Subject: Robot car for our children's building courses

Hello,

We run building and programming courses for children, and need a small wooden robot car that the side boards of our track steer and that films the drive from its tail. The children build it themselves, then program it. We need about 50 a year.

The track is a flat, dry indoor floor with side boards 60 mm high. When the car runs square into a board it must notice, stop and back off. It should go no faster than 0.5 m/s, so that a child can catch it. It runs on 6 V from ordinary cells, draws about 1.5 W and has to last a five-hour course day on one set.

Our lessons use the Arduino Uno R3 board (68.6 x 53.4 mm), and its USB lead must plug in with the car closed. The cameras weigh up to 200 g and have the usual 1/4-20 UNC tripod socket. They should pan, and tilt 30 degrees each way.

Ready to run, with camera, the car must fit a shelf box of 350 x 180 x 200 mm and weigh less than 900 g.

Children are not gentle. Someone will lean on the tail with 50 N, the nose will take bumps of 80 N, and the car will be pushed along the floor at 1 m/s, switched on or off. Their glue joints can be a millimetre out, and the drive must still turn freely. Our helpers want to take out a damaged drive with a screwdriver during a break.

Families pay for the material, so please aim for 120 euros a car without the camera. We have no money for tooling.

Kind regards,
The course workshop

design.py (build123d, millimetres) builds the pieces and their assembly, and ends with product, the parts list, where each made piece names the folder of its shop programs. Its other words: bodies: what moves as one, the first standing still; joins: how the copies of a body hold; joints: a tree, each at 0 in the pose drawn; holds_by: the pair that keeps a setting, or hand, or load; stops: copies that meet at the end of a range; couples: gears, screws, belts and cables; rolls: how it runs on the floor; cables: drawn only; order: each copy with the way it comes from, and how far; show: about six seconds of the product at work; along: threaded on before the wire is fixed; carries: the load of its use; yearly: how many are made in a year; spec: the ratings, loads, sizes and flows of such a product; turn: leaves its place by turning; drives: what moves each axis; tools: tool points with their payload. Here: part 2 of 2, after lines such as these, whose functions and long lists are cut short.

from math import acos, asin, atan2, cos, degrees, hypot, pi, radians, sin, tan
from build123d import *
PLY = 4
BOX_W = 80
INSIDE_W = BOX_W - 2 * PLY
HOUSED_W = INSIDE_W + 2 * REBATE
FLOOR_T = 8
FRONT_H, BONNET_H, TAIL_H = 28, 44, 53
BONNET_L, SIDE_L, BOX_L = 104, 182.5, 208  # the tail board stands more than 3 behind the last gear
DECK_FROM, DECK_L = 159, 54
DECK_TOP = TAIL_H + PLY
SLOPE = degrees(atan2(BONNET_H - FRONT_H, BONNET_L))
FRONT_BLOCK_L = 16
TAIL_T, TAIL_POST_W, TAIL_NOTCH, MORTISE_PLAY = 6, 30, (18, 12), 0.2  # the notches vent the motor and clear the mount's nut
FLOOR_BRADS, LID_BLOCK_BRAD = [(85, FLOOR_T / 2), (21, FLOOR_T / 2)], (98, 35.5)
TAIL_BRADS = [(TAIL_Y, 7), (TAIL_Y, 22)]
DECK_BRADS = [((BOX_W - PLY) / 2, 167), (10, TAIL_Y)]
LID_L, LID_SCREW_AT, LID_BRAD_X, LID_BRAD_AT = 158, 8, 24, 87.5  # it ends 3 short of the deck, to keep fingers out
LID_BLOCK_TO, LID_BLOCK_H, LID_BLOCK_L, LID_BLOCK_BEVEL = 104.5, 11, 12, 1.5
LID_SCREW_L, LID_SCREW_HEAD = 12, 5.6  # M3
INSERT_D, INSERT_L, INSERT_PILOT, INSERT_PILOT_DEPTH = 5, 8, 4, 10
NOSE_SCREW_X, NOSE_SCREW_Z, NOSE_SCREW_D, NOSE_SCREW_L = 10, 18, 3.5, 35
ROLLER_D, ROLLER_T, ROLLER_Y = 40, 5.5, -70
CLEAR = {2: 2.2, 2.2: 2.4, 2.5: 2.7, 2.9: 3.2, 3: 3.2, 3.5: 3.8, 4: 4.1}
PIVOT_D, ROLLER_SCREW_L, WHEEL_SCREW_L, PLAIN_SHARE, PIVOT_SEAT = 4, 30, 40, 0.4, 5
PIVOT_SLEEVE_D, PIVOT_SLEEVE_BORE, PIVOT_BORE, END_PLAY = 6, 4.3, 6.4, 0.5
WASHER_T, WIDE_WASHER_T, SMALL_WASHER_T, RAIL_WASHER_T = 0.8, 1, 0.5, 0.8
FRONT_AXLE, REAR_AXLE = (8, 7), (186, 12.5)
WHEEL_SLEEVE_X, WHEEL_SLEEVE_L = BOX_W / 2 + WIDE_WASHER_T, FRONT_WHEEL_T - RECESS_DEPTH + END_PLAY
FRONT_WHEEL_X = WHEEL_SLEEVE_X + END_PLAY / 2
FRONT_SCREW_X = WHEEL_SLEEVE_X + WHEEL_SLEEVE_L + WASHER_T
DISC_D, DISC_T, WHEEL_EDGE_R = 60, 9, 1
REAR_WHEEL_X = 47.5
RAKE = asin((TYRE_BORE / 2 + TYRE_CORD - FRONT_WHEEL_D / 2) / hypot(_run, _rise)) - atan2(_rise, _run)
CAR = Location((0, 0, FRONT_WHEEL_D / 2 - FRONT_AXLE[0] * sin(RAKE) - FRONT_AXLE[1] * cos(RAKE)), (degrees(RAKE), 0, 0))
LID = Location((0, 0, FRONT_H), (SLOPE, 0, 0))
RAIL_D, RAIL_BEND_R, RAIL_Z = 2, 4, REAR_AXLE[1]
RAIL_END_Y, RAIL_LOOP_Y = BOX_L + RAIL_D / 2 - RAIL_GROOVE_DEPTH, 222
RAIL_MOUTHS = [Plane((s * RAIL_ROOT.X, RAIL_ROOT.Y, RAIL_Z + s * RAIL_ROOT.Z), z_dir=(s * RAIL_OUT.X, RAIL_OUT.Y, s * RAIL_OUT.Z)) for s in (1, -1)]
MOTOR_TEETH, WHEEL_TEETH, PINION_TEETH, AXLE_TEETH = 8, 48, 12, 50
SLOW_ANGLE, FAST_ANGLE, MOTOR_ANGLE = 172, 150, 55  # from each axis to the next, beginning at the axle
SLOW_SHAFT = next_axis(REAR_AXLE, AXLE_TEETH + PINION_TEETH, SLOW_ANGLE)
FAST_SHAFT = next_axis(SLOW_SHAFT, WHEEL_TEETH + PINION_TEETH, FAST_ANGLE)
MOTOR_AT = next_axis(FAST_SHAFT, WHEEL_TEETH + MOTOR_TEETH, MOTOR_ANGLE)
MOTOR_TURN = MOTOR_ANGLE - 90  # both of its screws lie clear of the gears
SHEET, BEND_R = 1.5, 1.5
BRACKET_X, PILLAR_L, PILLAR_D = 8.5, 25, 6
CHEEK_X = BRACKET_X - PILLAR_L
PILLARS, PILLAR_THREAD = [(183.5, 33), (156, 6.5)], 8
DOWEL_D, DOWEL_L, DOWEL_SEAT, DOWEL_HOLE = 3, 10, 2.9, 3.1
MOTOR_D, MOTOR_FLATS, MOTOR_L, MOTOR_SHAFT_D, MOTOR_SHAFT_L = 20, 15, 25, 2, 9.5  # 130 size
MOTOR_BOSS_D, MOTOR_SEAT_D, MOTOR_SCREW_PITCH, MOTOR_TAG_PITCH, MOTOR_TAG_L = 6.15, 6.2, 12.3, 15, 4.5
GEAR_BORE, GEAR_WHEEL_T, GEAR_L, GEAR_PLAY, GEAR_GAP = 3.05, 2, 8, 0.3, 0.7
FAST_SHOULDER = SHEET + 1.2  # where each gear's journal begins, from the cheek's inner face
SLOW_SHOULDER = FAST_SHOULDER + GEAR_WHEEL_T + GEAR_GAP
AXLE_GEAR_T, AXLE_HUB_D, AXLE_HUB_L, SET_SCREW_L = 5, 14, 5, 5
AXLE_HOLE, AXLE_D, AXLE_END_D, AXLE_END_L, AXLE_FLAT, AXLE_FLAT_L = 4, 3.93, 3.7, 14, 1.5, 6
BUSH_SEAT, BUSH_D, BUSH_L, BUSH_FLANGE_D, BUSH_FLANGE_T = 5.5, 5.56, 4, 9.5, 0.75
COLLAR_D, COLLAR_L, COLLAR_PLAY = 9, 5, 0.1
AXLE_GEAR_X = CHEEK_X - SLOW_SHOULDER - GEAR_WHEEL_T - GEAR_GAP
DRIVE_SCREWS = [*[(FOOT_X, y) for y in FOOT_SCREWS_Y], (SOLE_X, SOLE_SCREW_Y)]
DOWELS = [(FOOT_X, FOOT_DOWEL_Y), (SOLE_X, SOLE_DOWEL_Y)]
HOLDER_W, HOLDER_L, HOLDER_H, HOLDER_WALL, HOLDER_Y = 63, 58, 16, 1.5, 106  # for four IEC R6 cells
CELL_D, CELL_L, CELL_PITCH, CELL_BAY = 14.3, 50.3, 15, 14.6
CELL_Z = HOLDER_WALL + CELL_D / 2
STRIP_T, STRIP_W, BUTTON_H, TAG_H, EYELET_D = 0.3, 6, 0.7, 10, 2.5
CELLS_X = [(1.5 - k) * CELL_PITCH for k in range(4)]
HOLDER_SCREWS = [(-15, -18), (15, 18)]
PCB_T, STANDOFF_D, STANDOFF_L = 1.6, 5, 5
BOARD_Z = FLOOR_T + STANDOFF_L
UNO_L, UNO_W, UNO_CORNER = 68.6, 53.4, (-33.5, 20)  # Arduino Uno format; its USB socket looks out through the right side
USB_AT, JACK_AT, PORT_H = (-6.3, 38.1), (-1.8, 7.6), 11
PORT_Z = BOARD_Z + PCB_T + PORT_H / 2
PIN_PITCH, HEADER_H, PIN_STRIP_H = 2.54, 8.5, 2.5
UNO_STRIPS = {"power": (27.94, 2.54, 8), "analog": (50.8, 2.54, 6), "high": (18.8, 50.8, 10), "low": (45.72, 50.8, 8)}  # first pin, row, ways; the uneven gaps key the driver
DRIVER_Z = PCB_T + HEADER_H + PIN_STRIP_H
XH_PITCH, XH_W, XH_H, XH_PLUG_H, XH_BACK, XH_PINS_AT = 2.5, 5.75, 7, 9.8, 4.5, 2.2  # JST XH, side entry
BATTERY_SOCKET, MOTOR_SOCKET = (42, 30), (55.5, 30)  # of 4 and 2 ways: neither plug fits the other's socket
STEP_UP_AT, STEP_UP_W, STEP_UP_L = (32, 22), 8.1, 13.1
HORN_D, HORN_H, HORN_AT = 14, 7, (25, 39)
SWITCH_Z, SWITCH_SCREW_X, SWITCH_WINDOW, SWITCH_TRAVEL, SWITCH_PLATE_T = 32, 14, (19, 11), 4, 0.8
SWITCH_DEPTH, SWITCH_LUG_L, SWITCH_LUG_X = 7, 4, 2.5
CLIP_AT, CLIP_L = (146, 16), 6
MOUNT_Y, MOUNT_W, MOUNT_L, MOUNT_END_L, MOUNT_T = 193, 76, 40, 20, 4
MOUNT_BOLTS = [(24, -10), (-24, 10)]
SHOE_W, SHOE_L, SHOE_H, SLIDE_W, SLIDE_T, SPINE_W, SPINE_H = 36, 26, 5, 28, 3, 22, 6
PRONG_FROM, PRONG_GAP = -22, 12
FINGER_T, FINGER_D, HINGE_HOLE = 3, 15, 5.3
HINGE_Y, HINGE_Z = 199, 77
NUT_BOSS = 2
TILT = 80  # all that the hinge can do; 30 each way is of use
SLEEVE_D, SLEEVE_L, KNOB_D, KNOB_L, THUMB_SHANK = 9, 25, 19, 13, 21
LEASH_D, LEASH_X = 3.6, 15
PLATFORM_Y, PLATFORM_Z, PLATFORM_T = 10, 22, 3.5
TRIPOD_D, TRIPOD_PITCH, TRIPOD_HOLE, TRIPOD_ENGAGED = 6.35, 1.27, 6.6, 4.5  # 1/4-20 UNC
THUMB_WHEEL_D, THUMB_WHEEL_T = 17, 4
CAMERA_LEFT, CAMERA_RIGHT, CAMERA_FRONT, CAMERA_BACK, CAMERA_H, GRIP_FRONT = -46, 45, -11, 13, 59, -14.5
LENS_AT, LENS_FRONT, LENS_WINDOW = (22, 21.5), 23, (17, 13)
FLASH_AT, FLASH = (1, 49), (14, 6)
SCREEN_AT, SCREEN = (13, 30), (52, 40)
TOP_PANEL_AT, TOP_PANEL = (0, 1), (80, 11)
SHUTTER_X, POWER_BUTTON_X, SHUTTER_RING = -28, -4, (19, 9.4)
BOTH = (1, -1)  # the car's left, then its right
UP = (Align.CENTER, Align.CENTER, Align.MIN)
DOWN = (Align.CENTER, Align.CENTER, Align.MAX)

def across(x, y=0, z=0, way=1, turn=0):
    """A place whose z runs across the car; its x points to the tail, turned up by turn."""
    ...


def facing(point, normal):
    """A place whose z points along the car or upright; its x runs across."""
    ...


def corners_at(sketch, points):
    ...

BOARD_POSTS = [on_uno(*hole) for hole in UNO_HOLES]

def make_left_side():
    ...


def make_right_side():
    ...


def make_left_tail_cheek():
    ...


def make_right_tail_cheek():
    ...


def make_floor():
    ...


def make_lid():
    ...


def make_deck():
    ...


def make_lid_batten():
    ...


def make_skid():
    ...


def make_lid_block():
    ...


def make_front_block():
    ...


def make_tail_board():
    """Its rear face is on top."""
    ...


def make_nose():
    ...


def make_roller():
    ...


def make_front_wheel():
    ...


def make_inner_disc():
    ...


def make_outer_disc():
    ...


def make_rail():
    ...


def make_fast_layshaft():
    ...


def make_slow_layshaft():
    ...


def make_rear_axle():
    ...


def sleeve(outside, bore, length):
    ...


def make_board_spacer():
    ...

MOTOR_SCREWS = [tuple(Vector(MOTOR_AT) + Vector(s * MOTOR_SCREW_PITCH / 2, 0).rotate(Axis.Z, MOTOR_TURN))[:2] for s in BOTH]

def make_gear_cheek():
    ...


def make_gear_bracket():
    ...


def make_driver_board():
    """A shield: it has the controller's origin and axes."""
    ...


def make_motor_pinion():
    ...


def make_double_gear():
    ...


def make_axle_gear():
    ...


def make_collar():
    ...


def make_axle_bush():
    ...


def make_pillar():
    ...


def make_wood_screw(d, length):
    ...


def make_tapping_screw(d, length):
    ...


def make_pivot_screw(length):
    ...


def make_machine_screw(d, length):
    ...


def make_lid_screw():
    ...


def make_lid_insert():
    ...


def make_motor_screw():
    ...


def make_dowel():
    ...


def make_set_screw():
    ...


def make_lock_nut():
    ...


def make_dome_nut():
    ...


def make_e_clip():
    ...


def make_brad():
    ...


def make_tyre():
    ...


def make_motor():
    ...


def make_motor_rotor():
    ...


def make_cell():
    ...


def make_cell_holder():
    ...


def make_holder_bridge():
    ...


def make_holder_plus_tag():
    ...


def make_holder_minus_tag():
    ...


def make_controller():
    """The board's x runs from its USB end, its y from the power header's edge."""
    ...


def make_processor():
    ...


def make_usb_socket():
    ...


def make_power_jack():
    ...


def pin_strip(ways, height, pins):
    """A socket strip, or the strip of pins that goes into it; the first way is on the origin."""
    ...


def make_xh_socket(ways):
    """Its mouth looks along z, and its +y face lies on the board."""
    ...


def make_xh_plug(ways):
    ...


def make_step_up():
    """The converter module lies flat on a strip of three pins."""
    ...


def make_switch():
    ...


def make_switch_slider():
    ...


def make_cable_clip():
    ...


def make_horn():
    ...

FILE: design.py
# ---------------------------------------------------------------- bought: camera mount and camera


def make_mount_foot():
    x, y = MOUNT_W / 2, MOUNT_END_L / 2
    with BuildPart() as foot:
        with BuildSketch() as plan:
            with BuildLine():
                for s in BOTH:
                    ThreePointArc((-s * x, -s * y), (0, -s * MOUNT_L / 2), (s * x, -s * y))
                    Line((s * x, -s * y), (s * x, s * y))
            make_face()
            fillet(plan.vertices(), 5)
        extrude(amount=MOUNT_T)
        fillet(foot.edges().group_by(Axis.Z)[-1], 2)
        with BuildSketch(Plane.XZ):  # the shoe that the buckle slides into
            with Locations((0, MOUNT_T)):
                Trapezoid(SHOE_W + 3, SHOE_H, 73, align=(Align.CENTER, Align.MIN))
                Rectangle(SLIDE_W, SLIDE_T, align=(Align.CENTER, Align.MIN), mode=Mode.SUBTRACT)
                Rectangle(SPINE_W + 0.4, SHOE_H, align=(Align.CENTER, Align.MIN), mode=Mode.SUBTRACT)
        extrude(amount=SHOE_L / 2, both=True)
        with Locations(MOUNT_BOLTS):
            Hole(CLEAR[3] / 2)
    return foot.part


def make_mount_buckle():
    hinge = (HINGE_Y - MOUNT_Y, HINGE_Z - DECK_TOP - MOUNT_T)
    x, y = SLIDE_W / 2 - 0.1, SHOE_L / 2
    half = [(PRONG_GAP / 2, -y + 4), (PRONG_GAP / 2, PRONG_FROM), (x - 3, PRONG_FROM), (x + 1.5, -y), (x, -y), (x, y), (x + 2, y), (x + 2, y + 5)]
    with BuildPart() as buckle:
        with BuildSketch():
            Polygon(*half, *[(-u, v) for u, v in reversed(half)], align=None)
        extrude(amount=SLIDE_T)
        with BuildSketch():
            with Locations((0, 4.5)):
                RectangleRounded(SPINE_W, SHOE_L + 1, 2)
        extrude(amount=SPINE_H)
        with BuildSketch([Plane.YZ.offset(k * FINGER_T) for k in (-2.5, -0.5, 1.5)]):
            with Locations(hinge):
                Circle(FINGER_D / 2)
                Rectangle(FINGER_D, hinge[1], align=(Align.CENTER, Align.MAX))
        extrude(amount=FINGER_T)
        with Locations(across(-2.5 * FINGER_T, *hinge, -1)):  # the dome nut's pocket
            Cone(6.5, 5.6, NUT_BOSS + 1, align=UP)
        with BuildSketch(Plane(across(-2.5 * FINGER_T - 1, *hinge, -1))):
            RegularPolygon(4.05, 6, major_radius=False)
        extrude(amount=NUT_BOSS, mode=Mode.SUBTRACT)
        with Locations(across(0, *hinge)):
            Hole(HINGE_HOLE / 2)
    return buckle.part


def make_locking_plug():
    """Wedges the buckle's prongs apart; its leash hangs on the thumb screw."""
    y, z = HINGE_Y - MOUNT_Y, HINGE_Z - DECK_TOP - MOUNT_T
    ring = (SLEEVE_D + LEASH_D) / 2
    with BuildPart() as plug:
        with Locations((0, PRONG_FROM + 4, SLIDE_T)):
            Box(16, 14, 4.5, align=UP)
        fillet(plug.edges().filter_by(Axis.Z), 4)
        fillet(plug.edges().group_by(Axis.Z)[-1], 1.8)
        with Locations((0, PRONG_FROM + 5, 0.2)):
            Box(PRONG_GAP + 0.3, 8, SLIDE_T, align=UP)
        with BuildLine() as leash:
            Spline((2, PRONG_FROM + 6, 5.2), (5, -10.5, 8), (11, -6, 8.6), (LEASH_X, -3, 10), (LEASH_X, y - ring, z))
        with BuildSketch(Plane(leash.line @ 0, z_dir=leash.line % 0)):
            Circle(LEASH_D / 2 - 0.2)
        sweep(path=leash.line)
        with Locations(across(LEASH_X, y, z)):
            Torus(ring, LEASH_D / 2)
    return plug.part


def make_thumb_screw():
    with BuildPart() as knob:
        Cylinder(5 / 2, THUMB_SHANK, align=DOWN)  # M5
        Cylinder(SLEEVE_D / 2, SLEEVE_L, align=UP)
        with BuildSketch(Plane.XY.offset(SLEEVE_L - 2)):
            RectangleRounded(SLEEVE_D + 1, SLEEVE_D + 0.4, 4)
        with BuildSketch(Plane.XY.offset(SLEEVE_L + 6)):
            RectangleRounded(KNOB_D, SLEEVE_D + 1, 4)
        with BuildSketch(Plane.XY.offset(SLEEVE_L + KNOB_L)):
            RectangleRounded(KNOB_D, SLEEVE_D + 1, 4)
        loft(ruled=True)
        fillet(knob.edges().group_by(Axis.Z)[-1], 2)
    return knob.part


def make_tripod_adapter():
    neck, window = FINGER_D / 2 + 0.5, PLATFORM_Z - PLATFORM_T - THUMB_WHEEL_T - 0.3
    with BuildPart() as adapter:
        with BuildSketch(Plane.XY.offset(neck)):
            RectangleRounded(15, FINGER_D + 1, 3)
        for z in (window, PLATFORM_Z):
            with BuildSketch(Plane.XY.offset(z)):
                with Locations((0, PLATFORM_Y)):
                    RectangleRounded(23, 15, 6)
        loft(ruled=True)
        with BuildSketch([Plane.YZ.offset(k * FINGER_T) for k in (-1.5, 0.5)]):
            Circle(FINGER_D / 2)
            Rectangle(FINGER_D, neck, align=(Align.CENTER, Align.MIN))
            Circle(HINGE_HOLE / 2, mode=Mode.SUBTRACT)
        extrude(amount=FINGER_T)
        with Locations((0, PLATFORM_Y, window)):
            Cylinder(THUMB_WHEEL_D / 2 + 0.4, THUMB_WHEEL_T + 0.3, align=UP, mode=Mode.SUBTRACT)
            Cylinder(TRIPOD_HOLE / 2, PLATFORM_Z, align=UP, mode=Mode.SUBTRACT)
    return adapter.part


def make_tripod_screw():
    with BuildPart() as part:
        with BuildSketch():
            Circle(THUMB_WHEEL_D / 2)
            with PolarLocations(THUMB_WHEEL_D / 2, 24):
                Circle(0.5, mode=Mode.SUBTRACT)
        extrude(amount=-THUMB_WHEEL_T)
        Cylinder(TRIPOD_D / 2, PLATFORM_T + TRIPOD_ENGAGED, align=UP)
    return part.part


CAMERA_FACE = Plane.XZ.offset(-CAMERA_FRONT)
CAMERA_REAR = Plane.XZ.offset(-CAMERA_BACK)


def make_camera():
    corners = [(CAMERA_LEFT, GRIP_FRONT), (CAMERA_RIGHT, CAMERA_FRONT), (CAMERA_RIGHT, CAMERA_BACK), (CAMERA_LEFT, CAMERA_BACK)]
    grip = [(-20, GRIP_FRONT), (-12, CAMERA_FRONT)]
    barrel = [(0, -1), (20, -1), (20, 0.8), (17.5, 2.5), (16.5, 2.5), (16.5, 9), (15.7, 10), (13, 10), (13, LENS_FRONT - 1), (12, LENS_FRONT), (0, LENS_FRONT)]
    with BuildPart() as camera:
        with BuildSketch() as plan:
            Polygon(corners[0], *grip, *corners[1:], align=None)
            fillet(corners_at(plan, corners), 4)
            fillet(corners_at(plan, grip), 20)
        extrude(amount=CAMERA_H)
        fillet(camera.edges().group_by(Axis.Z)[0] + camera.edges().group_by(Axis.Z)[-1], 3.5)
        with BuildSketch(Plane.XZ.offset(6), Plane.XZ.offset(-8.5)):  # seams of the front and back shells
            with Locations(((CAMERA_LEFT + CAMERA_RIGHT) / 2, CAMERA_H / 2)):
                Rectangle(CAMERA_RIGHT - CAMERA_LEFT + 2, CAMERA_H + 2)
                RectangleRounded(CAMERA_RIGHT - CAMERA_LEFT - 0.8, CAMERA_H - 0.8, 3.1, mode=Mode.SUBTRACT)
        extrude(amount=0.4, mode=Mode.SUBTRACT)
        with BuildSketch(Plane((LENS_AT[0], CAMERA_FRONT, LENS_AT[1]), (1, 0, 0), (0, 0, -1))):
            Polygon(*barrel, align=None)
        revolve(axis=Axis((LENS_AT[0], 0, LENS_AT[1]), (0, 1, 0)))
        with BuildSketch(CAMERA_FACE.offset(LENS_FRONT)):
            with Locations(LENS_AT):
                RectangleRounded(*LENS_WINDOW, 5)
        extrude(amount=-2, mode=Mode.SUBTRACT)
        with BuildSketch(CAMERA_FACE):  # flash, light sensor, focus lamp and microphone
            with Locations(FLASH_AT):
                RectangleRounded(*FLASH, 1)
            with Locations((-8.5, FLASH_AT[1])):
                Rectangle(3, FLASH[1])
            with Locations((-3, 42)):
                Circle(1)
            with Locations((5, 43)), GridLocations(2, 0, 3, 1):
                Circle(0.5)
        extrude(amount=-1, mode=Mode.SUBTRACT)
        with BuildSketch(Plane.XZ.offset(-GRIP_FRONT)):  # finger ridge
            with Locations((-29, CAMERA_H / 2)):
                SlotOverall(CAMERA_H - 9, 4, rotation=90)
        extrude(amount=1)
        with BuildSketch(Plane.XY.offset(CAMERA_H)):
            with Locations(TOP_PANEL_AT):
                RectangleRounded(*TOP_PANEL, 2)
        extrude(amount=-0.6, mode=Mode.SUBTRACT)
        with BuildSketch(Plane.XY.offset(CAMERA_H - 1)):  # the raised surround of the shutter button
            with Locations((SHUTTER_X, TOP_PANEL_AT[1])):
                Ellipse(SHUTTER_RING[0] / 2, SHUTTER_RING[1] / 2)
        extrude(amount=1.8)
        with Locations((SHUTTER_X, TOP_PANEL_AT[1], CAMERA_H - 1)):
            Cylinder(4, 3, align=UP)
        with Locations((POWER_BUTTON_X, TOP_PANEL_AT[1], CAMERA_H - 1)):
            Cylinder(2.2, 1.8, align=UP)
        with BuildSketch(CAMERA_REAR):
            with Locations(SCREEN_AT):
                Rectangle(*SCREEN)
        extrude(amount=1, mode=Mode.SUBTRACT)
        with BuildSketch(CAMERA_REAR):  # keys
            with Locations((-26, 22)):
                Circle(8)
            with Locations((-26, 45)):
                SlotOverall(16, 5)
            with Locations((-26, 22)), GridLocations(16, 26, 2, 2):
                Circle(2.2)
        extrude(amount=-0.8)
        Cylinder(TRIPOD_D / 2, TRIPOD_ENGAGED + 1.5, align=UP, mode=Mode.SUBTRACT)
    return camera.part


def pane(size, radius, thickness):
    with BuildPart() as part:
        with BuildSketch():
            RectangleRounded(*size, radius)
        extrude(amount=thickness)
    return part.part


def make_camera_top_panel():
    with BuildPart() as panel:
        with BuildSketch():
            with Locations((TOP_PANEL_AT[0], 0)):
                RectangleRounded(*TOP_PANEL, 2)
            with Locations((SHUTTER_X, 0)):
                Ellipse(SHUTTER_RING[0] / 2 + 0.1, SHUTTER_RING[1] / 2 + 0.1, mode=Mode.SUBTRACT)
            with Locations((POWER_BUTTON_X, 0)):
                Circle(2.3, mode=Mode.SUBTRACT)
        extrude(amount=0.6)
    return panel.part


# ---------------------------------------------------------------- places that several pieces share

def meshed(turn, teeth, angle, mate):
    """How the mating gear stands, whose axis lies toward angle from a gear that stands at turn."""
    return angle + 180 + 180 / mate - (turn - angle) * teeth / mate


AXLE_TURN = 0  # the set screws point to the tail
SLOW_TURN = meshed(AXLE_TURN, AXLE_TEETH, SLOW_ANGLE, PINION_TEETH)
FAST_TURN = meshed(SLOW_TURN, WHEEL_TEETH, FAST_ANGLE, PINION_TEETH)
ROTOR_TURN = meshed(FAST_TURN, WHEEL_TEETH, MOTOR_ANGLE, MOTOR_TEETH)
LAYSHAFTS = [(FAST_SHAFT, FAST_SHOULDER, FAST_TURN), (SLOW_SHAFT, SLOW_SHOULDER, SLOW_TURN)]
BUSHES = [(BRACKET_X - BUSH_FLANGE_T, 1), (CHEEK_X + BUSH_FLANGE_T, -1)]
COLLARS = [across(x - s * (COLLAR_PLAY + COLLAR_L / 2), *REAR_AXLE, 1, AXLE_TURN) for x, s in BUSHES]
AXLE_GEAR = across(AXLE_GEAR_X, *REAR_AXLE, -1, AXLE_TURN)
MOTOR = across(CHEEK_X, *MOTOR_AT, -1, MOTOR_TURN)
HOLDER = Location((0, HOLDER_Y, FLOOR_T), (0, 0, 180))
HOLDER_END = HOLDER_L / 2 - HOLDER_WALL
UNO = Pos(*UNO_CORNER, BOARD_Z)
DRIVER_TOP = UNO * Pos(0, 0, DRIVER_Z + PCB_T)
XH_PLACES = {ways: DRIVER_TOP * facing((u, v + XH_PINS_AT, XH_W / 2), (0, 1, 0)) for ways, (u, v) in ((4, BATTERY_SOCKET), (2, MOTOR_SOCKET))}
SWITCH = facing((0, BOX_L, SWITCH_Z), (0, 1, 0))
RAIL_CLAMP = facing((0, RAIL_END_Y + RAIL_D / 2, RAIL_Z), (0, 1, 0))
MOUNT = Pos(0, MOUNT_Y, DECK_TOP)
HINGE = Pos(0, HINGE_Y, HINGE_Z)
CAMERA = HINGE * Pos(0, PLATFORM_Y, PLATFORM_Z)
ROLLER_Z = FRONT_H + WASHER_T
ROLLER_TOP = ROLLER_Z + ROLLER_T + END_PLAY


def strips(ways, z):
    """The places of the controller's headers of so many ways."""
    return [UNO * Pos(u, v, z) for u, v, n in UNO_STRIPS.values() if n == ways]


if __name__ == "__main__":
    lid_block, rail = make_lid_block(), make_rail()
    front_wheel, inner_disc, outer_disc, tyre = make_front_wheel(), make_inner_disc(), make_outer_disc(), make_tyre()
    double_gear, e_clip, collar, set_screw, dowel = make_double_gear(), make_e_clip(), make_collar(), make_set_screw(), make_dowel()
    pillar, bush, board_spacer = make_pillar(), make_axle_bush(), make_board_spacer()
    cell, bridge = make_cell(), make_holder_bridge()
    brad, nut, wheel_sleeve = make_brad(), make_lock_nut(), sleeve(PIVOT_SLEEVE_D, PIVOT_SLEEVE_BORE, WHEEL_SLEEVE_L)
    washer, wide_washer, small_washer = sleeve(9, 4.3, WASHER_T), sleeve(12, 4.3, WIDE_WASHER_T), sleeve(7, 3.2, SMALL_WASHER_T)
    nose_screw, holder_screw, wheel_screw = make_wood_screw(NOSE_SCREW_D, NOSE_SCREW_L), make_wood_screw(2.5, 8), make_pivot_screw(WHEEL_SCREW_L)
    board_screw, switch_screw, foot_screw = make_tapping_screw(2.2, 13), make_tapping_screw(2.2, 6.5), make_tapping_screw(2.9, 9.5)
    pillar_screw, motor_screw, mount_bolt = make_machine_screw(3, 8), make_motor_screw(), make_machine_screw(3, 14)

    assembly = Compound(children=[
        CAR * make_floor(),  # Floor-1
        CAR * across(BOX_W / 2, way=-1) * make_left_side(),  # Left side-1
        CAR * across(-BOX_W / 2) * make_right_side(),  # Right side-1
        CAR * across(BOX_W / 2, way=-1) * make_left_tail_cheek(),  # Left tail cheek-1
        CAR * across(-BOX_W / 2) * make_right_tail_cheek(),  # Right tail cheek-1
        CAR * make_front_block(),  # Front block-1
        CAR * facing((0, BOX_L - TAIL_T, 0), (0, 1, 0)) * Rot(0, 0, 180) * make_tail_board(),  # Tail board-1
        CAR * make_nose(),  # Nose-1
        CAR * LID * make_lid(),  # Lid-1
        CAR * LID * make_lid_batten(),  # Lid batten-1
        *[CAR * LID * Pos(s * (HOUSED_W - LID_BLOCK_L) / 2, 0) * lid_block for s in BOTH],  # Lid block
        CAR * facing((0, DECK_FROM, DECK_TOP), (0, 0, -1)) * make_deck(),  # Deck-1
        *[CAR * across(s * BOX_W / 2, *at, s) * brad for s in BOTH for at in (*FLOOR_BRADS, LID_BLOCK_BRAD, *TAIL_BRADS)],  # Brad
        *[CAR * Pos(s * x, y, DECK_TOP) * brad for x, y in DECK_BRADS for s in BOTH],  # Brad
        *[CAR * LID * Pos(s * LID_BRAD_X, LID_BRAD_AT, PLY) * brad for s in BOTH],  # Brad
        *[CAR * facing((s * NOSE_SCREW_X, FRONT_BLOCK_L, NOSE_SCREW_Z), (0, 1, 0)) * nose_screw for s in BOTH],  # Nose screw
        CAR * LID * Pos(0, LID_SCREW_AT) * make_lid_insert(),  # Lid insert-1
        CAR * LID * Pos(0, LID_SCREW_AT, PLY) * make_lid_screw(),  # Lid screw-1
        *[CAR * Pos(0, 0, RAIL_Z) * Rot(0, turn, 0) * rail for turn in (0, 180)],  # Rail
        CAR * RAIL_CLAMP * sleeve(9, 3.2, RAIL_WASHER_T),  # Rail washer-1
        CAR * RAIL_CLAMP * Pos(0, 0, RAIL_WASHER_T) * foot_screw,  # Rail screw-1
        CAR * make_skid(),  # Skid-1

        CAR * Pos(0, ROLLER_Y, ROLLER_Z) * make_roller(),  # Roller-1
        CAR * Pos(0, ROLLER_Y, ROLLER_Z) * sleeve(PIVOT_SLEEVE_D, PIVOT_SLEEVE_BORE, ROLLER_TOP - ROLLER_Z),  # Roller sleeve-1
        *[CAR * Pos(0, ROLLER_Y, z) * washer for z in (FRONT_H, ROLLER_TOP)],  # Washer
        CAR * Pos(0, ROLLER_Y, ROLLER_TOP + WASHER_T) * make_pivot_screw(ROLLER_SCREW_L),  # Roller screw-1
        *[CAR * across(s * FRONT_WHEEL_X, *FRONT_AXLE, s) * front_wheel for s in BOTH],  # Front wheel
        *[CAR * across(s * WHEEL_SLEEVE_X, *FRONT_AXLE, s) * wheel_sleeve for s in BOTH],  # Wheel sleeve
        *[CAR * across(s * BOX_W / 2, *FRONT_AXLE, s) * wide_washer for s in BOTH],  # Wide washer
        *[CAR * across(s * (FRONT_SCREW_X - WASHER_T), *FRONT_AXLE, s) * washer for s in BOTH],  # Washer
        *[CAR * across(s * FRONT_SCREW_X, *FRONT_AXLE, s) * wheel_screw for s in BOTH],  # Wheel screw

        CAR * across(0, *REAR_AXLE, 1, AXLE_TURN) * make_rear_axle(),  # Rear axle-1
        *[CAR * across(s * REAR_WHEEL_X, *REAR_AXLE, s) * inner_disc for s in BOTH],  # Inner disc
        *[CAR * across(s * (REAR_WHEEL_X + 2 * DISC_T), *REAR_AXLE, -s) * outer_disc for s in BOTH],  # Outer disc
        *[CAR * across(s * (REAR_WHEEL_X + DISC_T), *REAR_AXLE, s) * tyre for s in BOTH],  # Tyre

        CAR * across(BRACKET_X) * make_gear_bracket(),  # Gear bracket-1
        CAR * across(CHEEK_X - SHEET) * make_gear_cheek(),  # Gear cheek-1
        *[CAR * across(CHEEK_X, *at) * pillar for at in PILLARS],  # Pillar
        *[CAR * across(x, *at, s) * pillar_screw for x, s in ((BRACKET_X + SHEET, 1), (CHEEK_X - SHEET, -1)) for at in PILLARS],  # Pillar screw
        *[CAR * across(x, *REAR_AXLE, s) * bush for x, s in BUSHES],  # Axle bush
        *[CAR * Pos(*at, FLOOR_T - DOWEL_L) * dowel for at in DOWELS],  # Dowel
        *[CAR * facing((*at, -SHEET), (0, 0, -1)) * small_washer for at in DRIVE_SCREWS],  # Small washer
        *[CAR * facing((*at, -SHEET - SMALL_WASHER_T), (0, 0, -1)) * foot_screw for at in DRIVE_SCREWS],  # Bracket screw
        CAR * MOTOR * make_motor(),  # Motor-1
        CAR * MOTOR * make_motor_rotor(),  # Motor rotor-1
        *[CAR * across(CHEEK_X - SHEET, *at, -1) * motor_screw for at in MOTOR_SCREWS],  # Motor screw
        CAR * across(CHEEK_X - MOTOR_SHAFT_L, *MOTOR_AT, 1, ROTOR_TURN) * make_motor_pinion(),  # Motor pinion-1
        CAR * across(CHEEK_X, *FAST_SHAFT, -1) * make_fast_layshaft(),  # Fast layshaft-1
        CAR * across(CHEEK_X, *SLOW_SHAFT, -1) * make_slow_layshaft(),  # Slow layshaft-1
        *[CAR * across(CHEEK_X - shoulder - GEAR_PLAY / 2, *at, -1, turn) * double_gear for at, shoulder, turn in LAYSHAFTS],  # Double gear
        *[CAR * across(CHEEK_X - shoulder - GEAR_L - GEAR_PLAY - 0.02, *at, -1, 270) * e_clip for at, shoulder, _ in LAYSHAFTS],  # E-clip
        CAR * AXLE_GEAR * make_axle_gear(),  # Axle gear-1
        CAR * AXLE_GEAR * across(AXLE_FLAT + SET_SCREW_L, 0, AXLE_GEAR_T + AXLE_HUB_L / 2) * set_screw,  # Set screw-1
        *[CAR * place * collar for place in COLLARS],  # Collar
        *[CAR * place * across(AXLE_D / 2 + SET_SCREW_L) * set_screw for place in COLLARS],  # Set screw

        CAR * HOLDER * make_cell_holder(),  # Cell holder-1
        *[CAR * HOLDER * facing((x, -s * HOLDER_END, CELL_Z), (0, s, 0)) * Rot(0, 0, 180) * bridge for x, s in ((CELL_PITCH, 1), (0, -1), (-CELL_PITCH, 1))],  # Holder bridge
        CAR * HOLDER * facing((CELLS_X[0], HOLDER_END, CELL_Z), (0, -1, 0)) * make_holder_plus_tag(),  # Holder plus tag-1
        CAR * HOLDER * facing((CELLS_X[-1], HOLDER_END, CELL_Z), (0, -1, 0)) * make_holder_minus_tag(),  # Holder minus tag-1
        *[CAR * HOLDER * facing((x, s * (HOLDER_END - BUTTON_H - CELL_L), CELL_Z), (0, s, 0)) * cell for x, s in zip(CELLS_X, 2 * BOTH)],  # Cell
        *[CAR * HOLDER * Pos(*at, HOLDER_WALL) * holder_screw for at in HOLDER_SCREWS],  # Holder screw
        *[CAR * Pos(*at, FLOOR_T) * board_spacer for at in BOARD_POSTS],  # Board spacer
        *[CAR * Pos(*at, BOARD_Z + PCB_T) * board_screw for at in BOARD_POSTS],  # Board screw
        CAR * UNO * make_controller(),  # Controller-1
        CAR * UNO * Pos(46, 16.5, PCB_T) * make_processor(),  # Processor-1
        CAR * UNO * Pos(*USB_AT, PCB_T) * make_usb_socket(),  # USB socket-1
        CAR * UNO * Pos(*JACK_AT, PCB_T) * make_power_jack(),  # Power jack-1
        *[CAR * place * pin_strip(6, HEADER_H, False) for place in strips(6, PCB_T)],  # Six-way header
        *[CAR * place * pin_strip(8, HEADER_H, False) for place in strips(8, PCB_T)],  # Eight-way header
        *[CAR * place * pin_strip(10, HEADER_H, False) for place in strips(10, PCB_T)],  # Ten-way header
        *[CAR * place * pin_strip(6, PIN_STRIP_H, True) for place in strips(6, PCB_T + HEADER_H)],  # Six-way pin strip
        *[CAR * place * pin_strip(8, PIN_STRIP_H, True) for place in strips(8, PCB_T + HEADER_H)],  # Eight-way pin strip
        *[CAR * place * pin_strip(10, PIN_STRIP_H, True) for place in strips(10, PCB_T + HEADER_H)],  # Ten-way pin strip
        CAR * UNO * Pos(0, 0, DRIVER_Z) * make_driver_board(),  # Driver board-1
        CAR * DRIVER_TOP * Pos(*STEP_UP_AT) * make_step_up(),  # Step-up module-1
        CAR * DRIVER_TOP * Pos(*HORN_AT) * make_horn(),  # Horn-1
        CAR * XH_PLACES[4] * make_xh_socket(4),  # Four-way socket-1
        CAR * XH_PLACES[4] * make_xh_plug(4),  # Four-way plug-1
        CAR * XH_PLACES[2] * make_xh_socket(2),  # Two-way socket-1
        CAR * XH_PLACES[2] * make_xh_plug(2),  # Two-way plug-1
        CAR * SWITCH * make_switch(),  # Switch-1
        CAR * SWITCH * Pos(-SWITCH_TRAVEL / 2, 0) * make_switch_slider(),  # Switch slider-1
        *[CAR * SWITCH * Pos(s * SWITCH_SCREW_X, 0, SWITCH_PLATE_T) * switch_screw for s in BOTH],  # Switch screw
        CAR * across(INSIDE_W / 2, *CLIP_AT, -1) * make_cable_clip(),  # Cable clip-1

        CAR * MOUNT * make_mount_foot(),  # Mount foot-1
        *[CAR * MOUNT * Pos(*at, MOUNT_T) * mount_bolt for at in MOUNT_BOLTS],  # Mount bolt
        *[CAR * MOUNT * Pos(*at, -PLY - SMALL_WASHER_T) * small_washer for at in MOUNT_BOLTS],  # Small washer
        *[CAR * MOUNT * facing((*at, -PLY - SMALL_WASHER_T), (0, 0, -1)) * nut for at in MOUNT_BOLTS],  # Lock nut
        CAR * MOUNT * Pos(0, 0, MOUNT_T) * make_mount_buckle(),  # Mount buckle-1
        CAR * MOUNT * Pos(0, 0, MOUNT_T) * make_locking_plug(),  # Locking plug-1
        CAR * HINGE * across(2.5 * FINGER_T, turn=55) * make_thumb_screw(),  # Thumb screw-1
        CAR * HINGE * across(-2.5 * FINGER_T - 1, way=-1) * make_dome_nut(),  # Dome nut-1
        CAR * HINGE * make_tripod_adapter(),  # Tripod adapter-1
        CAR * CAMERA * Pos(0, 0, -PLATFORM_T) * make_tripod_screw(),  # Tripod screw-1
        CAR * CAMERA * make_camera(),  # Camera-1
        CAR * CAMERA * CAMERA_FACE.location * Pos(*LENS_AT, LENS_FRONT - 2) * pane(LENS_WINDOW, 5, 1),  # Camera lens-1
        CAR * CAMERA * CAMERA_FACE.location * Pos(*FLASH_AT, -1) * pane(FLASH, 1, 0.8),  # Camera flash-1
        CAR * CAMERA * CAMERA_REAR.location * Pos(*SCREEN_AT) * pane(SCREEN, 0.5, 1),  # Camera screen-1
        CAR * CAMERA * Pos(0, TOP_PANEL_AT[1], CAMERA_H - 0.6) * make_camera_top_panel(),  # Camera top panel-1
    ])


# ---------------------------------------------------------------- the product


def spot(*point):
    return list((CAR * Pos(*point)).position)


def way(*direction, length=1):
    return list(Vector(*direction).normalized().rotate(Axis.X, degrees(RAKE)) * length)


def copies(name, *numbers):
    return [f"{name}-{n}" for n in numbers]


def put(names, direction, travel):
    return {"put": names, "from": way(*direction), "travel": travel}


def made(name, material, finish):
    return {name: {"folder": name.lower().replace(" ", "_"), "material": material, "finish": finish}}


def unit(bought, parts):
    """The parts of one bought unit: name, material, finish and grams of each."""
    return {name: {"bought": bought, "material": material, "finish": finish, "grams": grams} for name, material, finish, grams in parts}


def thread(male, d, pitch, start, end):
    return {"male": male, "d": d, "pitch": pitch, "from": list(start), "to": list(end)}


def wire(colour, *points):
    """A lead of 0.25 mm2 through points (x, y, z, direction)."""
    return {"d": 1.2, "finish": f"{colour} plastic", "through": [["chassis", spot(*p[:3]), way(*p[3])] for p in points]}


LEFT, RIGHT, AFT, FORE, ABOVE, BELOW = (1, 0, 0), (-1, 0, 0), (0, 1, 0), (0, -1, 0), (0, 0, 1), (0, 0, -1)
OFF_LID = (0, -sin(radians(SLOPE)), cos(radians(SLOPE)))
HANDS = (("Left", 1, LEFT), ("Right", 2, RIGHT))
HEADERS, PIN_STRIPS = ([f"{ways}-way {kind}-{n}" for ways, n in (("Six", 1), ("Eight", 1), ("Eight", 2), ("Ten", 1))] for kind in ("header", "pin strip"))
CONTROLLER_PARTS = ["Processor-1", "USB socket-1", "Power jack-1", *HEADERS]
SOCKETS, PLUGS = ([f"{ways}-way {half}-1" for ways in ("Two", "Four")] for half in ("socket", "plug"))
DRIVER_PARTS = [*SOCKETS, "Step-up module-1", "Horn-1"]
CONTROLLER_TIP, RAIL_SWING = 22, 12  # degrees, on their way in: a rail is swung up from below until it springs into its groove
CAMERA_PARTS = ["Camera-1", "Camera lens-1", "Camera flash-1", "Camera screen-1", "Camera top panel-1"]

pieces = {
    **{name: piece for hand, *_ in HANDS for kind in ("side", "tail cheek") for name, piece in made(f"{hand} {kind}", "plywood", "plywood").items()},
    **made("Floor", "plywood", "plywood"), **made("Tail board", "plywood", "plywood"),
    **made("Lid", "plywood", "plywood"), **made("Deck", "plywood", "plywood"),
    **made("Front block", "pine", "pine"), **made("Nose", "pine", "#dca468 pine"),
    **made("Lid batten", "pine", "pine"), **made("Lid block", "pine", "pine"),
    **made("Skid", "pine", "pine"),
    **made("Roller", "beech", "beech"), **made("Front wheel", "beech", "beech"),
    **made("Inner disc", "beech", "beech"), **made("Outer disc", "beech", "beech"),
    **made("Rail", "spring steel", "copper"),
    **made("Gear bracket", "aluminium 5052-H32", "aluminium"), **made("Gear cheek", "aluminium 5052-H32", "aluminium"),
    **made("Rear axle", "free-cutting steel 11SMnPb30", "steel"),
    **made("Fast layshaft", "free-cutting steel 11SMnPb30", "steel"), **made("Slow layshaft", "free-cutting steel 11SMnPb30", "steel"),
    **made("Board spacer", "acetal (POM)", "black plastic"),
    **made("Driver board", "FR4", "green plastic"),
    "Motor pinion": {"bought": "moulded pinion, module 0.5, 8 teeth, for a 2 mm shaft", "material": "acetal (POM)", "finish": "white plastic"},
    "Double gear": {"bought": "moulded double gear, module 0.5, 48 and 12 teeth, loose on 3 mm", "material": "acetal (POM)", "finish": "white plastic"},
    "Axle gear": {"bought": "spur gear with hub, module 0.5, 50 teeth, bore 4", "material": "acetal (POM)", "finish": "white plastic",
                  "threads": [thread(False, 3, 0.5, *[(d / 2, 0, AXLE_GEAR_T + AXLE_HUB_L / 2) for d in (AXLE_HUB_D, AXLE_HOLE)])]},
    "Collar": {"bought": "set collar 4 x 9 x 5", "material": "brass C360", "finish": "brass",
               "threads": [thread(False, 3, 0.5, (COLLAR_D / 2, 0, 0), (AXLE_HOLE / 2, 0, 0))]},
    "Axle bush": {"bought": "flanged plain bush igus GFM-0405-04, dry running", "material": "PA6-GF30", "finish": "dark grey plastic"},  # iglidur G

    "Pillar": {"bought": "round spacer pillar 6 x 25, tapped at both ends", "material": "aluminium 6061-T6", "finish": "black anodised",
               "threads": [thread(False, 3, 0.5, (0, 0, 0), (0, 0, PILLAR_THREAD)), thread(False, 3, 0.5, (0, 0, PILLAR_L), (0, 0, PILLAR_L - PILLAR_THREAD))]},
    "Wheel sleeve": {"bought": "spacer sleeve 6 x 4.3 x 9", "material": "brass C360", "finish": "brass"},
    "Roller sleeve": {"bought": "spacer sleeve 6 x 4.3 x 6", "material": "brass C360", "finish": "brass"},
    "Brad": {"bought": "nail, wire brad 1.2 x 12", "material": "mild steel S235", "finish": "blackened steel"},
    "Nose screw": {"bought": "WOOD 3.5x35"}, "Holder screw": {"bought": "WOOD 2.5x8"},
    **{name: {"bought": f"round-head wood screw DIN 7996 4 x {length}", "material": "cold-heading steel C10C", "finish": finish,
              "threads": [thread(True, PIVOT_D, -1.8, (0, 0, -PLAIN_SHARE * length), (0, 0, -length))]}
       for name, length, finish in (("Roller screw", ROLLER_SCREW_L, "zinc steel"), ("Wheel screw", WHEEL_SCREW_L, "blackened steel"))},
    "Lid screw": {"bought": "countersunk screw ISO 7046 M3 x 12", "material": "cold-heading steel C10C", "finish": "zinc steel",
                  "threads": [thread(True, 3, 0.5, (0, 0, -2), (0, 0, -LID_SCREW_L))]},
    "Lid insert": {"bought": "screw-in threaded insert for wood, M3, 5 x 8", "material": "brass C360", "finish": "brass",
                   "threads": [thread(male, d, pitch, (0, 0, 0), (0, 0, -INSERT_L)) for male, d, pitch in ((True, INSERT_D, -1.6), (False, 3, 0.5))]},
    "Bracket screw": {"bought": "TAPPING 2.9x9.5"}, "Rail screw": {"bought": "TAPPING 2.9x9.5"},
    "Board screw": {"bought": "TAPPING 2.2x13"}, "Switch screw": {"bought": "TAPPING 2.2x6.5"},
    "Pillar screw": {"bought": "ISO7045 M3x8"}, "Motor screw": {"bought": "ISO4762 M2x4"}, "Mount bolt": {"bought": "ISO7045 M3x14"},
    "Set screw": {"bought": "ISO4026 M3x5"}, "Lock nut": {"bought": "ISO10511 M3"}, "Dome nut": {"bought": "DIN1587 M5"},
    "Washer": {"bought": "ISO7089 M4"}, "Small washer": {"bought": "ISO7089 M3"},
    "Wide washer": {"bought": "wide washer ISO 7093, 4.3 x 12", "material": "steel DC01", "finish": "zinc steel"},
    "Rail washer": {"bought": "wide washer ISO 7093, 3.2 x 9", "material": "steel DC01", "finish": "zinc steel"},
    "E-clip": {"bought": "DIN6799 2.3"}, "Dowel": {"bought": "ISO2338 3x10"},
    "Tyre": {"bought": "O-ring 50 x 4, stretched on as a tyre", "material": "rubber NBR", "finish": "black rubber"},
    "Cell": {"bought": "CELL AA", "finish": "black paint", "grams": 23},
    **unit("DC motor, 130 size, 6 V, 11500 rpm, 0.8 A stalled, knurled shaft", [
        ("Motor", "steel DC01", "zinc steel", 17), ("Motor rotor", "steel C45", "steel", 0.9)]),
    **unit("battery holder for 4 AA cells, 6 V", [
        ("Cell holder", "PP", "black plastic", 12), ("Holder bridge", "spring steel", "nickel", 1),
        ("Holder plus tag", "spring steel", "nickel", 0.2), ("Holder minus tag", "spring steel", "nickel", 0.4)]),
    **unit("controller board, Arduino Uno R3, 0.4 W", [
        ("Controller", "FR4", "#0b7a8a plastic", 14), ("Processor", "PBT-GF30", "black plastic", 3),
        ("USB socket", "brass C260", "nickel", 3.5), ("Power jack", "PBT-GF30", "black plastic", 1.5),
        ("Six-way header", "PBT-GF30", "black plastic", 0.5), ("Eight-way header", "PBT-GF30", "black plastic", 0.7), ("Ten-way header", "PBT-GF30", "black plastic", 0.9)]),
    **unit("pin strip, 6 ways at 2.54, 3 A", [("Six-way pin strip", "PBT-GF30", "black plastic", 0.4)]),
    **unit("pin strip, 8 ways at 2.54, 3 A", [("Eight-way pin strip", "PBT-GF30", "black plastic", 0.5)]),
    **unit("pin strip, 10 ways at 2.54, 3 A", [("Ten-way pin strip", "PBT-GF30", "black plastic", 0.6)]),
    **unit("JST S2B-XH-A socket, 3 A", [("Two-way socket", "PA6", "white plastic", 0.3)]),
    **unit("JST S4B-XH-A socket, 3 A", [("Four-way socket", "PA6", "white plastic", 0.5)]),
    **unit("JST XHP-2 plug, 3 A", [("Two-way plug", "PA6", "white plastic", 0.2)]),
    **unit("JST XHP-4 plug, 3 A", [("Four-way plug", "PA6", "white plastic", 0.4)]),
    **unit("step-up converter module, Pololu U3V16F7, 7.5 V out", [("Step-up module", "FR4", "green plastic", 0.6)]),
    **unit("slide switch, on-off, 30 V 3 A", [("Switch", "steel DC01", "zinc steel", 5), ("Switch slider", "PA6", "black plastic", 0.4)]),
    **unit("self-adhesive cable clip", [("Cable clip", "PA6", "black plastic", 0.2)]),
    **unit("piezo buzzer 14 x 7, 5 V 5 mA", [("Horn", "ABS", "black plastic", 1)]),
    **unit("action camera quick-release mount", [("Mount foot", "PC", "black plastic", 13), ("Mount buckle", "PC", "black plastic", 8)]),
    **unit("action camera locking plug with leash", [("Locking plug", "silicone", "#e02a14 plastic", 2)]),
    **unit("action camera thumb screw M5", [("Thumb screw", "stainless steel 304", "black plastic", 8)]),  # its knob is plastic
    **unit("action camera tripod adapter 1/4-20", [("Tripod adapter", "PC", "dark grey plastic", 4), ("Tripod screw", "brass C360", "blackened steel", 8)]),
    **unit("compact camera, self-contained", [
        ("Camera", "ABS", "aluminium", 150), ("Camera lens", "glass", "black plastic", 1), ("Camera flash", "acrylic", "#9db0d0 plastic", 0.5),
        ("Camera screen", "glass", "black plastic", 8), ("Camera top panel", "ABS", "#6b645e plastic", 0.5)]),
}
pieces["Rail"]["flexible"] = True
pieces["Motor"]["threads"] = [thread(False, 2, 0.4, (s * MOTOR_SCREW_PITCH / 2, 0, 0), (s * MOTOR_SCREW_PITCH / 2, 0, -3.5)) for s in BOTH]
pieces["Thumb screw"]["threads"] = [thread(True, 5, 0.8, (0, 0, -THUMB_SHANK + 8), (0, 0, -THUMB_SHANK))]
pieces["Tripod screw"]["threads"] = [thread(True, TRIPOD_D, TRIPOD_PITCH, (0, 0, PLATFORM_T - 1), (0, 0, PLATFORM_T + TRIPOD_ENGAGED))]
pieces["Camera"]["threads"] = [thread(False, TRIPOD_D, TRIPOD_PITCH, (0, 0, 0), (0, 0, TRIPOD_ENGAGED + 1.5))]

tag_at = (HOLDER_Y - HOLDER_END + STRIP_T / 2, FLOOR_T + CELL_Z + TAG_H)
lug_y = BOX_L - SWITCH_DEPTH - SWITCH_LUG_L


def plug_pin(ways, pitches):
    return *(XH_PLACES[ways] * Pos(pitches * XH_PITCH, 0, XH_PLUG_H)).position, AFT


def motor_tag(end):
    return *(MOTOR * Pos(end * MOTOR_TAG_PITCH / 2, 0, -MOTOR_L - MOTOR_TAG_L)).position, RIGHT


def along_wall(column, row):
    """The way of one of four leads between the cell holder and the left side, and through the clip behind it."""
    x, z = INSIDE_W / 2 - 1.8 - 1.4 * column, CLIP_AT[1] + 0.8 * row
    return [(x, HOLDER_Y - 18, z + 12, (0, 1, -0.2)), (x, HOLDER_Y + 12, z, AFT), (x, CLIP_AT[0] + CLIP_L / 2, z, AFT)]


# Cells' rail: four AA cells, 6 V falling to 4.4, 0.3 A running and 0.8 A stalled.
#   plus tag - driver J1.4 - F1, 1.1 A resettable - J1.2 - switch (the master stop) - J1.1; minus tag - J1.3
#   motor: driver J2, from a DRV8833 H-bridge of 1.5 A, through F2, resettable, which holds 0.3 A and opens at 0.6
#   a 9 V suppressor takes what the motor generates when the car is pushed by hand
# Controller's rail: 7.5 V and 50 mA from the step-up module to VIN, through the driver's pin strips, like all of its signals.
#   D6 forward, D5 reverse, D7 enable; A0 reads the motor's current on a 0.1 ohm shunt
#   over 0.35 A for a second means that the car is blocked: it stops, sounds the horn and backs off
#   horn: on the driver, from D12; the camera runs on its own battery
cables = [
    wire("red", plug_pin(4, -1.5), (0, 68, 31, (-1, 0.8, 0.1)), (-16.5, 75, 33, (-1, 0.6, -0.1)), (CELLS_X[-1], *tag_at, BELOW)),
    wire("black", plug_pin(4, -0.5), (9.5, 69, 31.5, (0.6, 1, 0.2)), (16.5, 75.5, 33, (1, 0.6, -0.1)), (CELLS_X[0], *tag_at, BELOW)),
    wire("red", plug_pin(4, 0.5), (15, 69.5, 32, (1, 0.7, 0.2)), (28, 76.5, 32, (1, 0.9, -0.2)), *along_wall(1, 1),
         (30.5, 176, 22, (-0.3, 1, 0.4)), (18, 195.5, 32, (-1, 0.15, 0.1)), (SWITCH_LUG_X + 0.25, lug_y + 1, SWITCH_Z, RIGHT)),
    wire("red", plug_pin(4, 1.5), (17, 68, 32.3, (1, 0.6, 0.2)), (29.5, 75.5, 32, (1, 0.9, -0.2)), *along_wall(0, 1),
         (32, 176, 23, (-0.3, 1, 0.4)), (18, 196.5, 36, (-1, 0.1, 0.3)), (4, lug_y + 1, 39.5, RIGHT), (-SWITCH_LUG_X, lug_y + 1, SWITCH_Z + 1, BELOW)),
    wire("black", plug_pin(2, -0.5), (24, 70, 30, (1, 1, 0)), (30, 78, 29.8, (0.5, 1, 0)), *along_wall(1, -1),
         (27, 158, 22, (-0.5, 0.2, 1)), (20, 159.5, 36.5, (-1, 0, 0.5)), motor_tag(-1)),
    wire("red", plug_pin(2, 0.5), (26, 69, 30, (1, 1, 0)), (31.6, 77.5, 29.8, (0.5, 1, 0)), *along_wall(0, -1),
         (30, 164, 16.5, (-0.5, 1, 0.4)), (21, 171.5, 28, (-1, 0.1, 0.6)), motor_tag(1)),
]

product = {
    "name": "Wooden wall-guided robot car with tail camera",
    "yearly": 50,
    "pieces": pieces,
    "bodies": {
        "chassis": ["Floor-1"],
        "rear axle": ["Rear axle-1", "Axle gear-1", *copies("Set screw", 1, 2, 3), *[c for n in ("Collar", "Inner disc", "Outer disc", "Tyre") for c in copies(n, 1, 2)]],
        "slow gear": ["Double gear-2"], "fast gear": ["Double gear-1"],
        "rotor": ["Motor rotor-1", "Motor pinion-1"],
        "left front wheel": ["Front wheel-1"], "right front wheel": ["Front wheel-2"], "roller": ["Roller-1"],
        "slider": ["Switch slider-1"], "camera head": ["Tripod adapter-1"], "camera": ["Tripod screw-1", *CAMERA_PARTS],
    },
    "joins": [
        *[[a, b, "glue"] for hand, n, _ in HANDS for a, others in (
            (f"{hand} side-1", ["Floor-1", "Front block-1", f"Lid block-{n}", f"{hand} tail cheek-1", "Deck-1"]),
            (f"{hand} tail cheek-1", ["Tail board-1", "Deck-1"]),
            (f"Rail-{n}", ["Nose-1"]), (f"Inner disc-{n}", [f"Outer disc-{n}"])) for b in others],
        ["Floor-1", "Front block-1", "glue"], ["Nose-1", "Front block-1", "glue"], ["Deck-1", "Tail board-1", "glue"],
        ["Skid-1", "Tail board-1", "glue"],
        ["Lid-1", "Lid batten-1", "glue"], ["Cable clip-1", "Left side-1", "glue"],
        *[[f"{disc}-{n}", "Rear axle-1", "press"] for disc in ("Inner disc", "Outer disc") for n in (1, 2)],  # on knurls
        *[[c, "Gear cheek-1", "press"] for c in ("Fast layshaft-1", "Slow layshaft-1", "Axle bush-2")],
        ["Motor pinion-1", "Motor rotor-1", "press"], ["Axle bush-1", "Gear bracket-1", "press"],
        *[[c, "Floor-1", "press"] for c in copies("Dowel", 1, 2)],
        *[[c, "Cell holder-1", "snap"] for c in copies("Cell", 1, 2, 3, 4)],
        *[[c, "Driver board-1", "solder"] for c in (*DRIVER_PARTS, *PIN_STRIPS)],
        # Plugs and pin strips are held by their sockets' spring contacts, and pull out by hand
        *[[plug, socket, "press"] for plug, socket in zip(PLUGS + PIN_STRIPS, SOCKETS + HEADERS)],
        ["Locking plug-1", "Mount buckle-1", "clamp"],  # rubber, wedged between the prongs
        *[[c, "Controller-1", "solder"] for c in CONTROLLER_PARTS],
    ],
    "joints": [
        {"name": "rear axle", "type": "hinge", "on": "chassis", "moves": "rear axle", "at": spot(0, *REAR_AXLE), "axis": LEFT},
        {"name": "slow shaft", "type": "hinge", "on": "chassis", "moves": "slow gear", "at": spot(CHEEK_X - SLOW_SHOULDER - GEAR_L / 2, *SLOW_SHAFT), "axis": LEFT},
        {"name": "fast shaft", "type": "hinge", "on": "chassis", "moves": "fast gear", "at": spot(CHEEK_X - FAST_SHOULDER - GEAR_L / 2, *FAST_SHAFT), "axis": LEFT},
        {"name": "rotor", "type": "hinge", "on": "chassis", "moves": "rotor", "at": spot(0, *MOTOR_AT), "axis": LEFT},
        {"name": "left front wheel", "type": "hinge", "on": "chassis", "moves": "left front wheel", "at": spot(FRONT_WHEEL_X, *FRONT_AXLE), "axis": LEFT},
        {"name": "right front wheel", "type": "hinge", "on": "chassis", "moves": "right front wheel", "at": spot(-FRONT_WHEEL_X, *FRONT_AXLE), "axis": LEFT},
        {"name": "roller", "type": "hinge", "on": "chassis", "moves": "roller", "at": spot(0, ROLLER_Y, ROLLER_Z), "axis": way(*ABOVE)},
        {"name": "switch", "type": "slide", "on": "chassis", "moves": "slider", "at": spot(0, BOX_L, SWITCH_Z), "axis": LEFT, "range": [0, SWITCH_TRAVEL],
         "holds_by": ["Switch slider-1", "Switch-1"]},
        {"name": "tilt", "type": "hinge", "on": "chassis", "moves": "camera head", "at": spot(0, HINGE_Y, HINGE_Z), "axis": LEFT, "range": [-TILT, TILT],
         "holds_by": ["Tripod adapter-1", "Mount buckle-1"]},
        {"name": "pan", "type": "hinge", "on": "camera head", "moves": "camera", "at": spot(*CAMERA.position), "axis": way(*ABOVE),
         "holds_by": ["Camera-1", "Tripod adapter-1"]},
    ],
    "stops": [{"joint": "switch", "at": at, "between": ["Switch slider-1", "Switch-1"]} for at in (0, SWITCH_TRAVEL)],
    "couples": [
        {"follows": "slow shaft", "drive": "rear axle", "ratio": -AXLE_TEETH / PINION_TEETH, "between": ["Double gear-2", "Axle gear-1"]},
        {"follows": "fast shaft", "drive": "slow shaft", "ratio": -WHEEL_TEETH / PINION_TEETH, "between": ["Double gear-1", "Double gear-2"]},
        {"follows": "rotor", "drive": "fast shaft", "ratio": -WHEEL_TEETH / MOTOR_TEETH, "between": ["Motor pinion-1", "Double gear-1"]},
    ],
    "rolls": {"along": FORE, "driven_by": "rear axle",
              "wheels": [["rear axle", "Tyre-1", "Tyre-2"], ["left front wheel", "Front wheel-1"], ["right front wheel", "Front wheel-2"]]},
    # Behind fuse, bridge and shunt the motor stalls at 0.69 A: 2.8 mN m x 100 x 0.73 = 0.2 N m. 11500 rpm / 100 = 115 rpm free, 0.37 m/s, both ways.
    "drives": [{"joint": "rear axle", "by": ["Motor-1", "Motor rotor-1"], "rated": 0.05, "peak": 0.2, "speed": 690, "brake": False}],
    "tools": [{"on": "Tripod adapter-1", "at": spot(*CAMERA.position), "payload_kg": 0.2}],  # in the camera's place, not on top of it
    "carries": [{"on": ["Tripod adapter-1"], "newtons": 2}],
    "cables": cables,
    "order": [
        put(["Front block-1"], ABOVE, 40),
        put(["Lid insert-1"], OFF_LID, 15),
        put(["Nose-1"], FORE, 20),
        put(copies("Nose screw", 1, 2), AFT, 40),
        {"group": "floor", "steps": [put(["Floor-1"], ABOVE, 20), put(copies("Dowel", 1, 2), ABOVE, 20)]},
        put(["@floor"], AFT, 20),
        *[step for hand, n, out in HANDS for step in (
            {"group": f"side {n}", "steps": [put([f"{hand} side-1"], out, 20), put([f"Lid block-{n}", f"{hand} tail cheek-1"], (-out[0], 0, 0), 20),
                                             put([f"Brad-{5 * n - 2}"], out, 20)]},
            put([f"@side {n}"], out, 20), put(copies("Brad", 5 * n - 4, 5 * n - 3), out, 20))],
        put(["Tail board-1"], AFT, 30),
        put(copies("Brad", 4, 5), LEFT, 20), put(copies("Brad", 9, 10), RIGHT, 20),
        put(["Cable clip-1"], ABOVE, 40),
        put(["Deck-1"], ABOVE, 20),
        put(copies("Brad", 11, 12, 13, 14), ABOVE, 20),
        put(["Mount foot-1", "Mount buckle-1"], ABOVE, 20),
        put(copies("Mount bolt", 1, 2), ABOVE, 20),
        *[{"put": [c], "path": [way(*BELOW, length=6.5), way(*out, length=40)]}
          for n, out in ((1, FORE), (2, AFT)) for c in (f"Small washer-{n + 3}", f"Lock nut-{n}")],
        put(["Switch-1", "Switch slider-1"], AFT, 30),
        put(copies("Switch screw", 1, 2), AFT, 20),
        {"put": ["Cell holder-1", *copies("Holder bridge", 1, 2, 3), "Holder plus tag-1", "Holder minus tag-1"],
         "path": [way(*ABOVE, length=1), way(*FORE, length=52), way(*ABOVE, length=40)]},
        put(copies("Holder screw", 1, 2), ABOVE, 40),
        put(copies("Board spacer", 1, 2, 3, 4), ABOVE, 50),
        {"put": ["Controller-1", *CONTROLLER_PARTS], "turn": {"at": spot(-INSIDE_W / 2, 0, PORT_Z), "axis": way(*FORE), "angle": CONTROLLER_TIP},
         "path": [way(cos(radians(CONTROLLER_TIP)), 0, sin(radians(CONTROLLER_TIP)), length=8), way(*ABOVE, length=40)]},
        put(copies("Board screw", 1, 2, 3, 4), ABOVE, 50),
        {"group": "driver", "steps": [put(["Driver board-1"], ABOVE, 20), put(DRIVER_PARTS, ABOVE, 20), put(PIN_STRIPS, BELOW, 20)]},
        put(["@driver"], ABOVE, 30),
        {"group": "motor", "steps": [put(["Motor-1", "Motor rotor-1"], LEFT, 20), put(["Motor pinion-1"], RIGHT, 20)]},
        {"group": "axle", "steps": [put(["Rear axle-1"], ABOVE, 20), put(["Collar-1"], LEFT, 70), put(["Collar-2"], RIGHT, 70)]},
        {"group": "bracket", "steps": [put(["Gear bracket-1"], ABOVE, 20), put(["Axle bush-1"], RIGHT, 30)]},
        {"group": "drive", "steps": [
            put(["Gear cheek-1"], ABOVE, 20),
            put(["Axle bush-2", "Fast layshaft-1", "Slow layshaft-1", *copies("Pillar", 1, 2)], LEFT, 30),
            put(copies("Pillar screw", 3, 4), RIGHT, 30),
            put(["@axle"], LEFT, 60),
            put(["@bracket"], LEFT, 90),
            put(copies("Pillar screw", 1, 2), LEFT, 30),
            put(copies("Set screw", 2, 3), AFT, 20),
            put(["Double gear-1"], RIGHT, 50), put(["Double gear-2"], RIGHT, 50), put(["Axle gear-1"], RIGHT, 50),
            put(["Set screw-1"], AFT, 20),
            put(copies("E-clip", 1, 2), ABOVE, 15),
            {"put": ["@motor"], "path": [way(*LEFT, length=11), way(0, cos(radians(MOTOR_ANGLE)), sin(radians(MOTOR_ANGLE)), length=30)]},
            put(copies("Motor screw", 1, 2), RIGHT, 20),
            *[put([f"{name}-{n}"], out, 30) for _, n, out in HANDS for name in ("Inner disc", "Tyre", "Outer disc")]]},
        put(["@drive"], BELOW, 60),
        put(copies("Small washer", 1, 2, 3), BELOW, 20),
        put(copies("Bracket screw", 1, 2, 3), BELOW, 20),
        {"put": PLUGS, "path": [way(*AFT, length=6), way(*ABOVE, length=30)]},
        *[step for _, n, out in HANDS for step in (
            {"group": f"front wheel {n}", "steps": [put([c], (-out[0], 0, 0), 50) for c in (
                f"Wheel screw-{n}", f"Washer-{n + 2}", f"Wheel sleeve-{n}", f"Front wheel-{n}", f"Wide washer-{n}")]},
            put([f"@front wheel {n}"], out, 40))],
        *[{"put": [f"Rail-{n}"], "turn": {"at": spot(*mouth.origin), "axis": way(*mouth.z_dir), "angle": -s * RAIL_SWING}, "path": [way(*mouth.z_dir, length=30)]}
          for n, s, mouth in zip((1, 2), BOTH, RAIL_MOUTHS)],
        put(["Rail washer-1"], AFT, 25), put(["Rail screw-1"], AFT, 25),
        put(["Skid-1"], (0, 1, -1), 20),
        *[put([c], ABOVE, 35) for c in ("Washer-1", "Roller sleeve-1", "Roller-1", "Washer-2", "Roller screw-1")],
        *[{"put": [f"Cell-{n}"], "path": [way(*ABOVE, length=8), way(s, 0, 0.8, length=6), way(*ABOVE, length=30)]} for n, s in ((1, 1), (4, -1))],
        put(copies("Cell", 2, 3), ABOVE, 40),
        {"group": "lid", "steps": [put(["Lid batten-1"], ABOVE, 20), put(["Lid-1"], ABOVE, 20), put(copies("Brad", 15, 16), OFF_LID, 20)]},
        {"put": ["@lid"], "path": [way(0, -1, 0.05, length=7), way(*OFF_LID, length=30)]},
        put(["Lid screw-1"], OFF_LID, 25),
        put(["Locking plug-1"], ABOVE, 30),
        put(["Tripod adapter-1", "Tripod screw-1"], ABOVE, 30),
        put(["Dome nut-1"], RIGHT, 20),
        put(["Thumb screw-1"], LEFT, 40),
        put(CAMERA_PARTS, ABOVE, 20),
    ],
    "show": [
        {"move": {"tilt": 20, "pan": 45}, "seconds": 0.8},
        {"move": {"tilt": 8, "pan": 0}, "seconds": 0.8},
        {"move": {"switch": SWITCH_TRAVEL}, "seconds": 0.4},
        {"move": {"rear axle": 900, "roller": 1400}, "seconds": 2.6, "steady": True},
        {"move": {"rear axle": 600, "roller": 930}, "seconds": 1},
        {"move": {"switch": 0}, "seconds": 0.4},
    ],
    "spec": {
        "grams": 690,
        "volts": 6, "watts": 1.5, "run_hours": 5, "mates": [["Tripod screw-1", "1/4-20"]],
        # A hand leaning on the deck, a bump at full speed, the stalled motor
        "loads": [{"on": "Deck-1", "newtons": 50, "way": BELOW, "at": spot(0, REAR_AXLE[0], DECK_TOP)},
                  {"on": "Roller-1", "newtons": 80, "way": AFT}, {"joint": "rear axle", "newton_metres": 0.2}],
    },
}
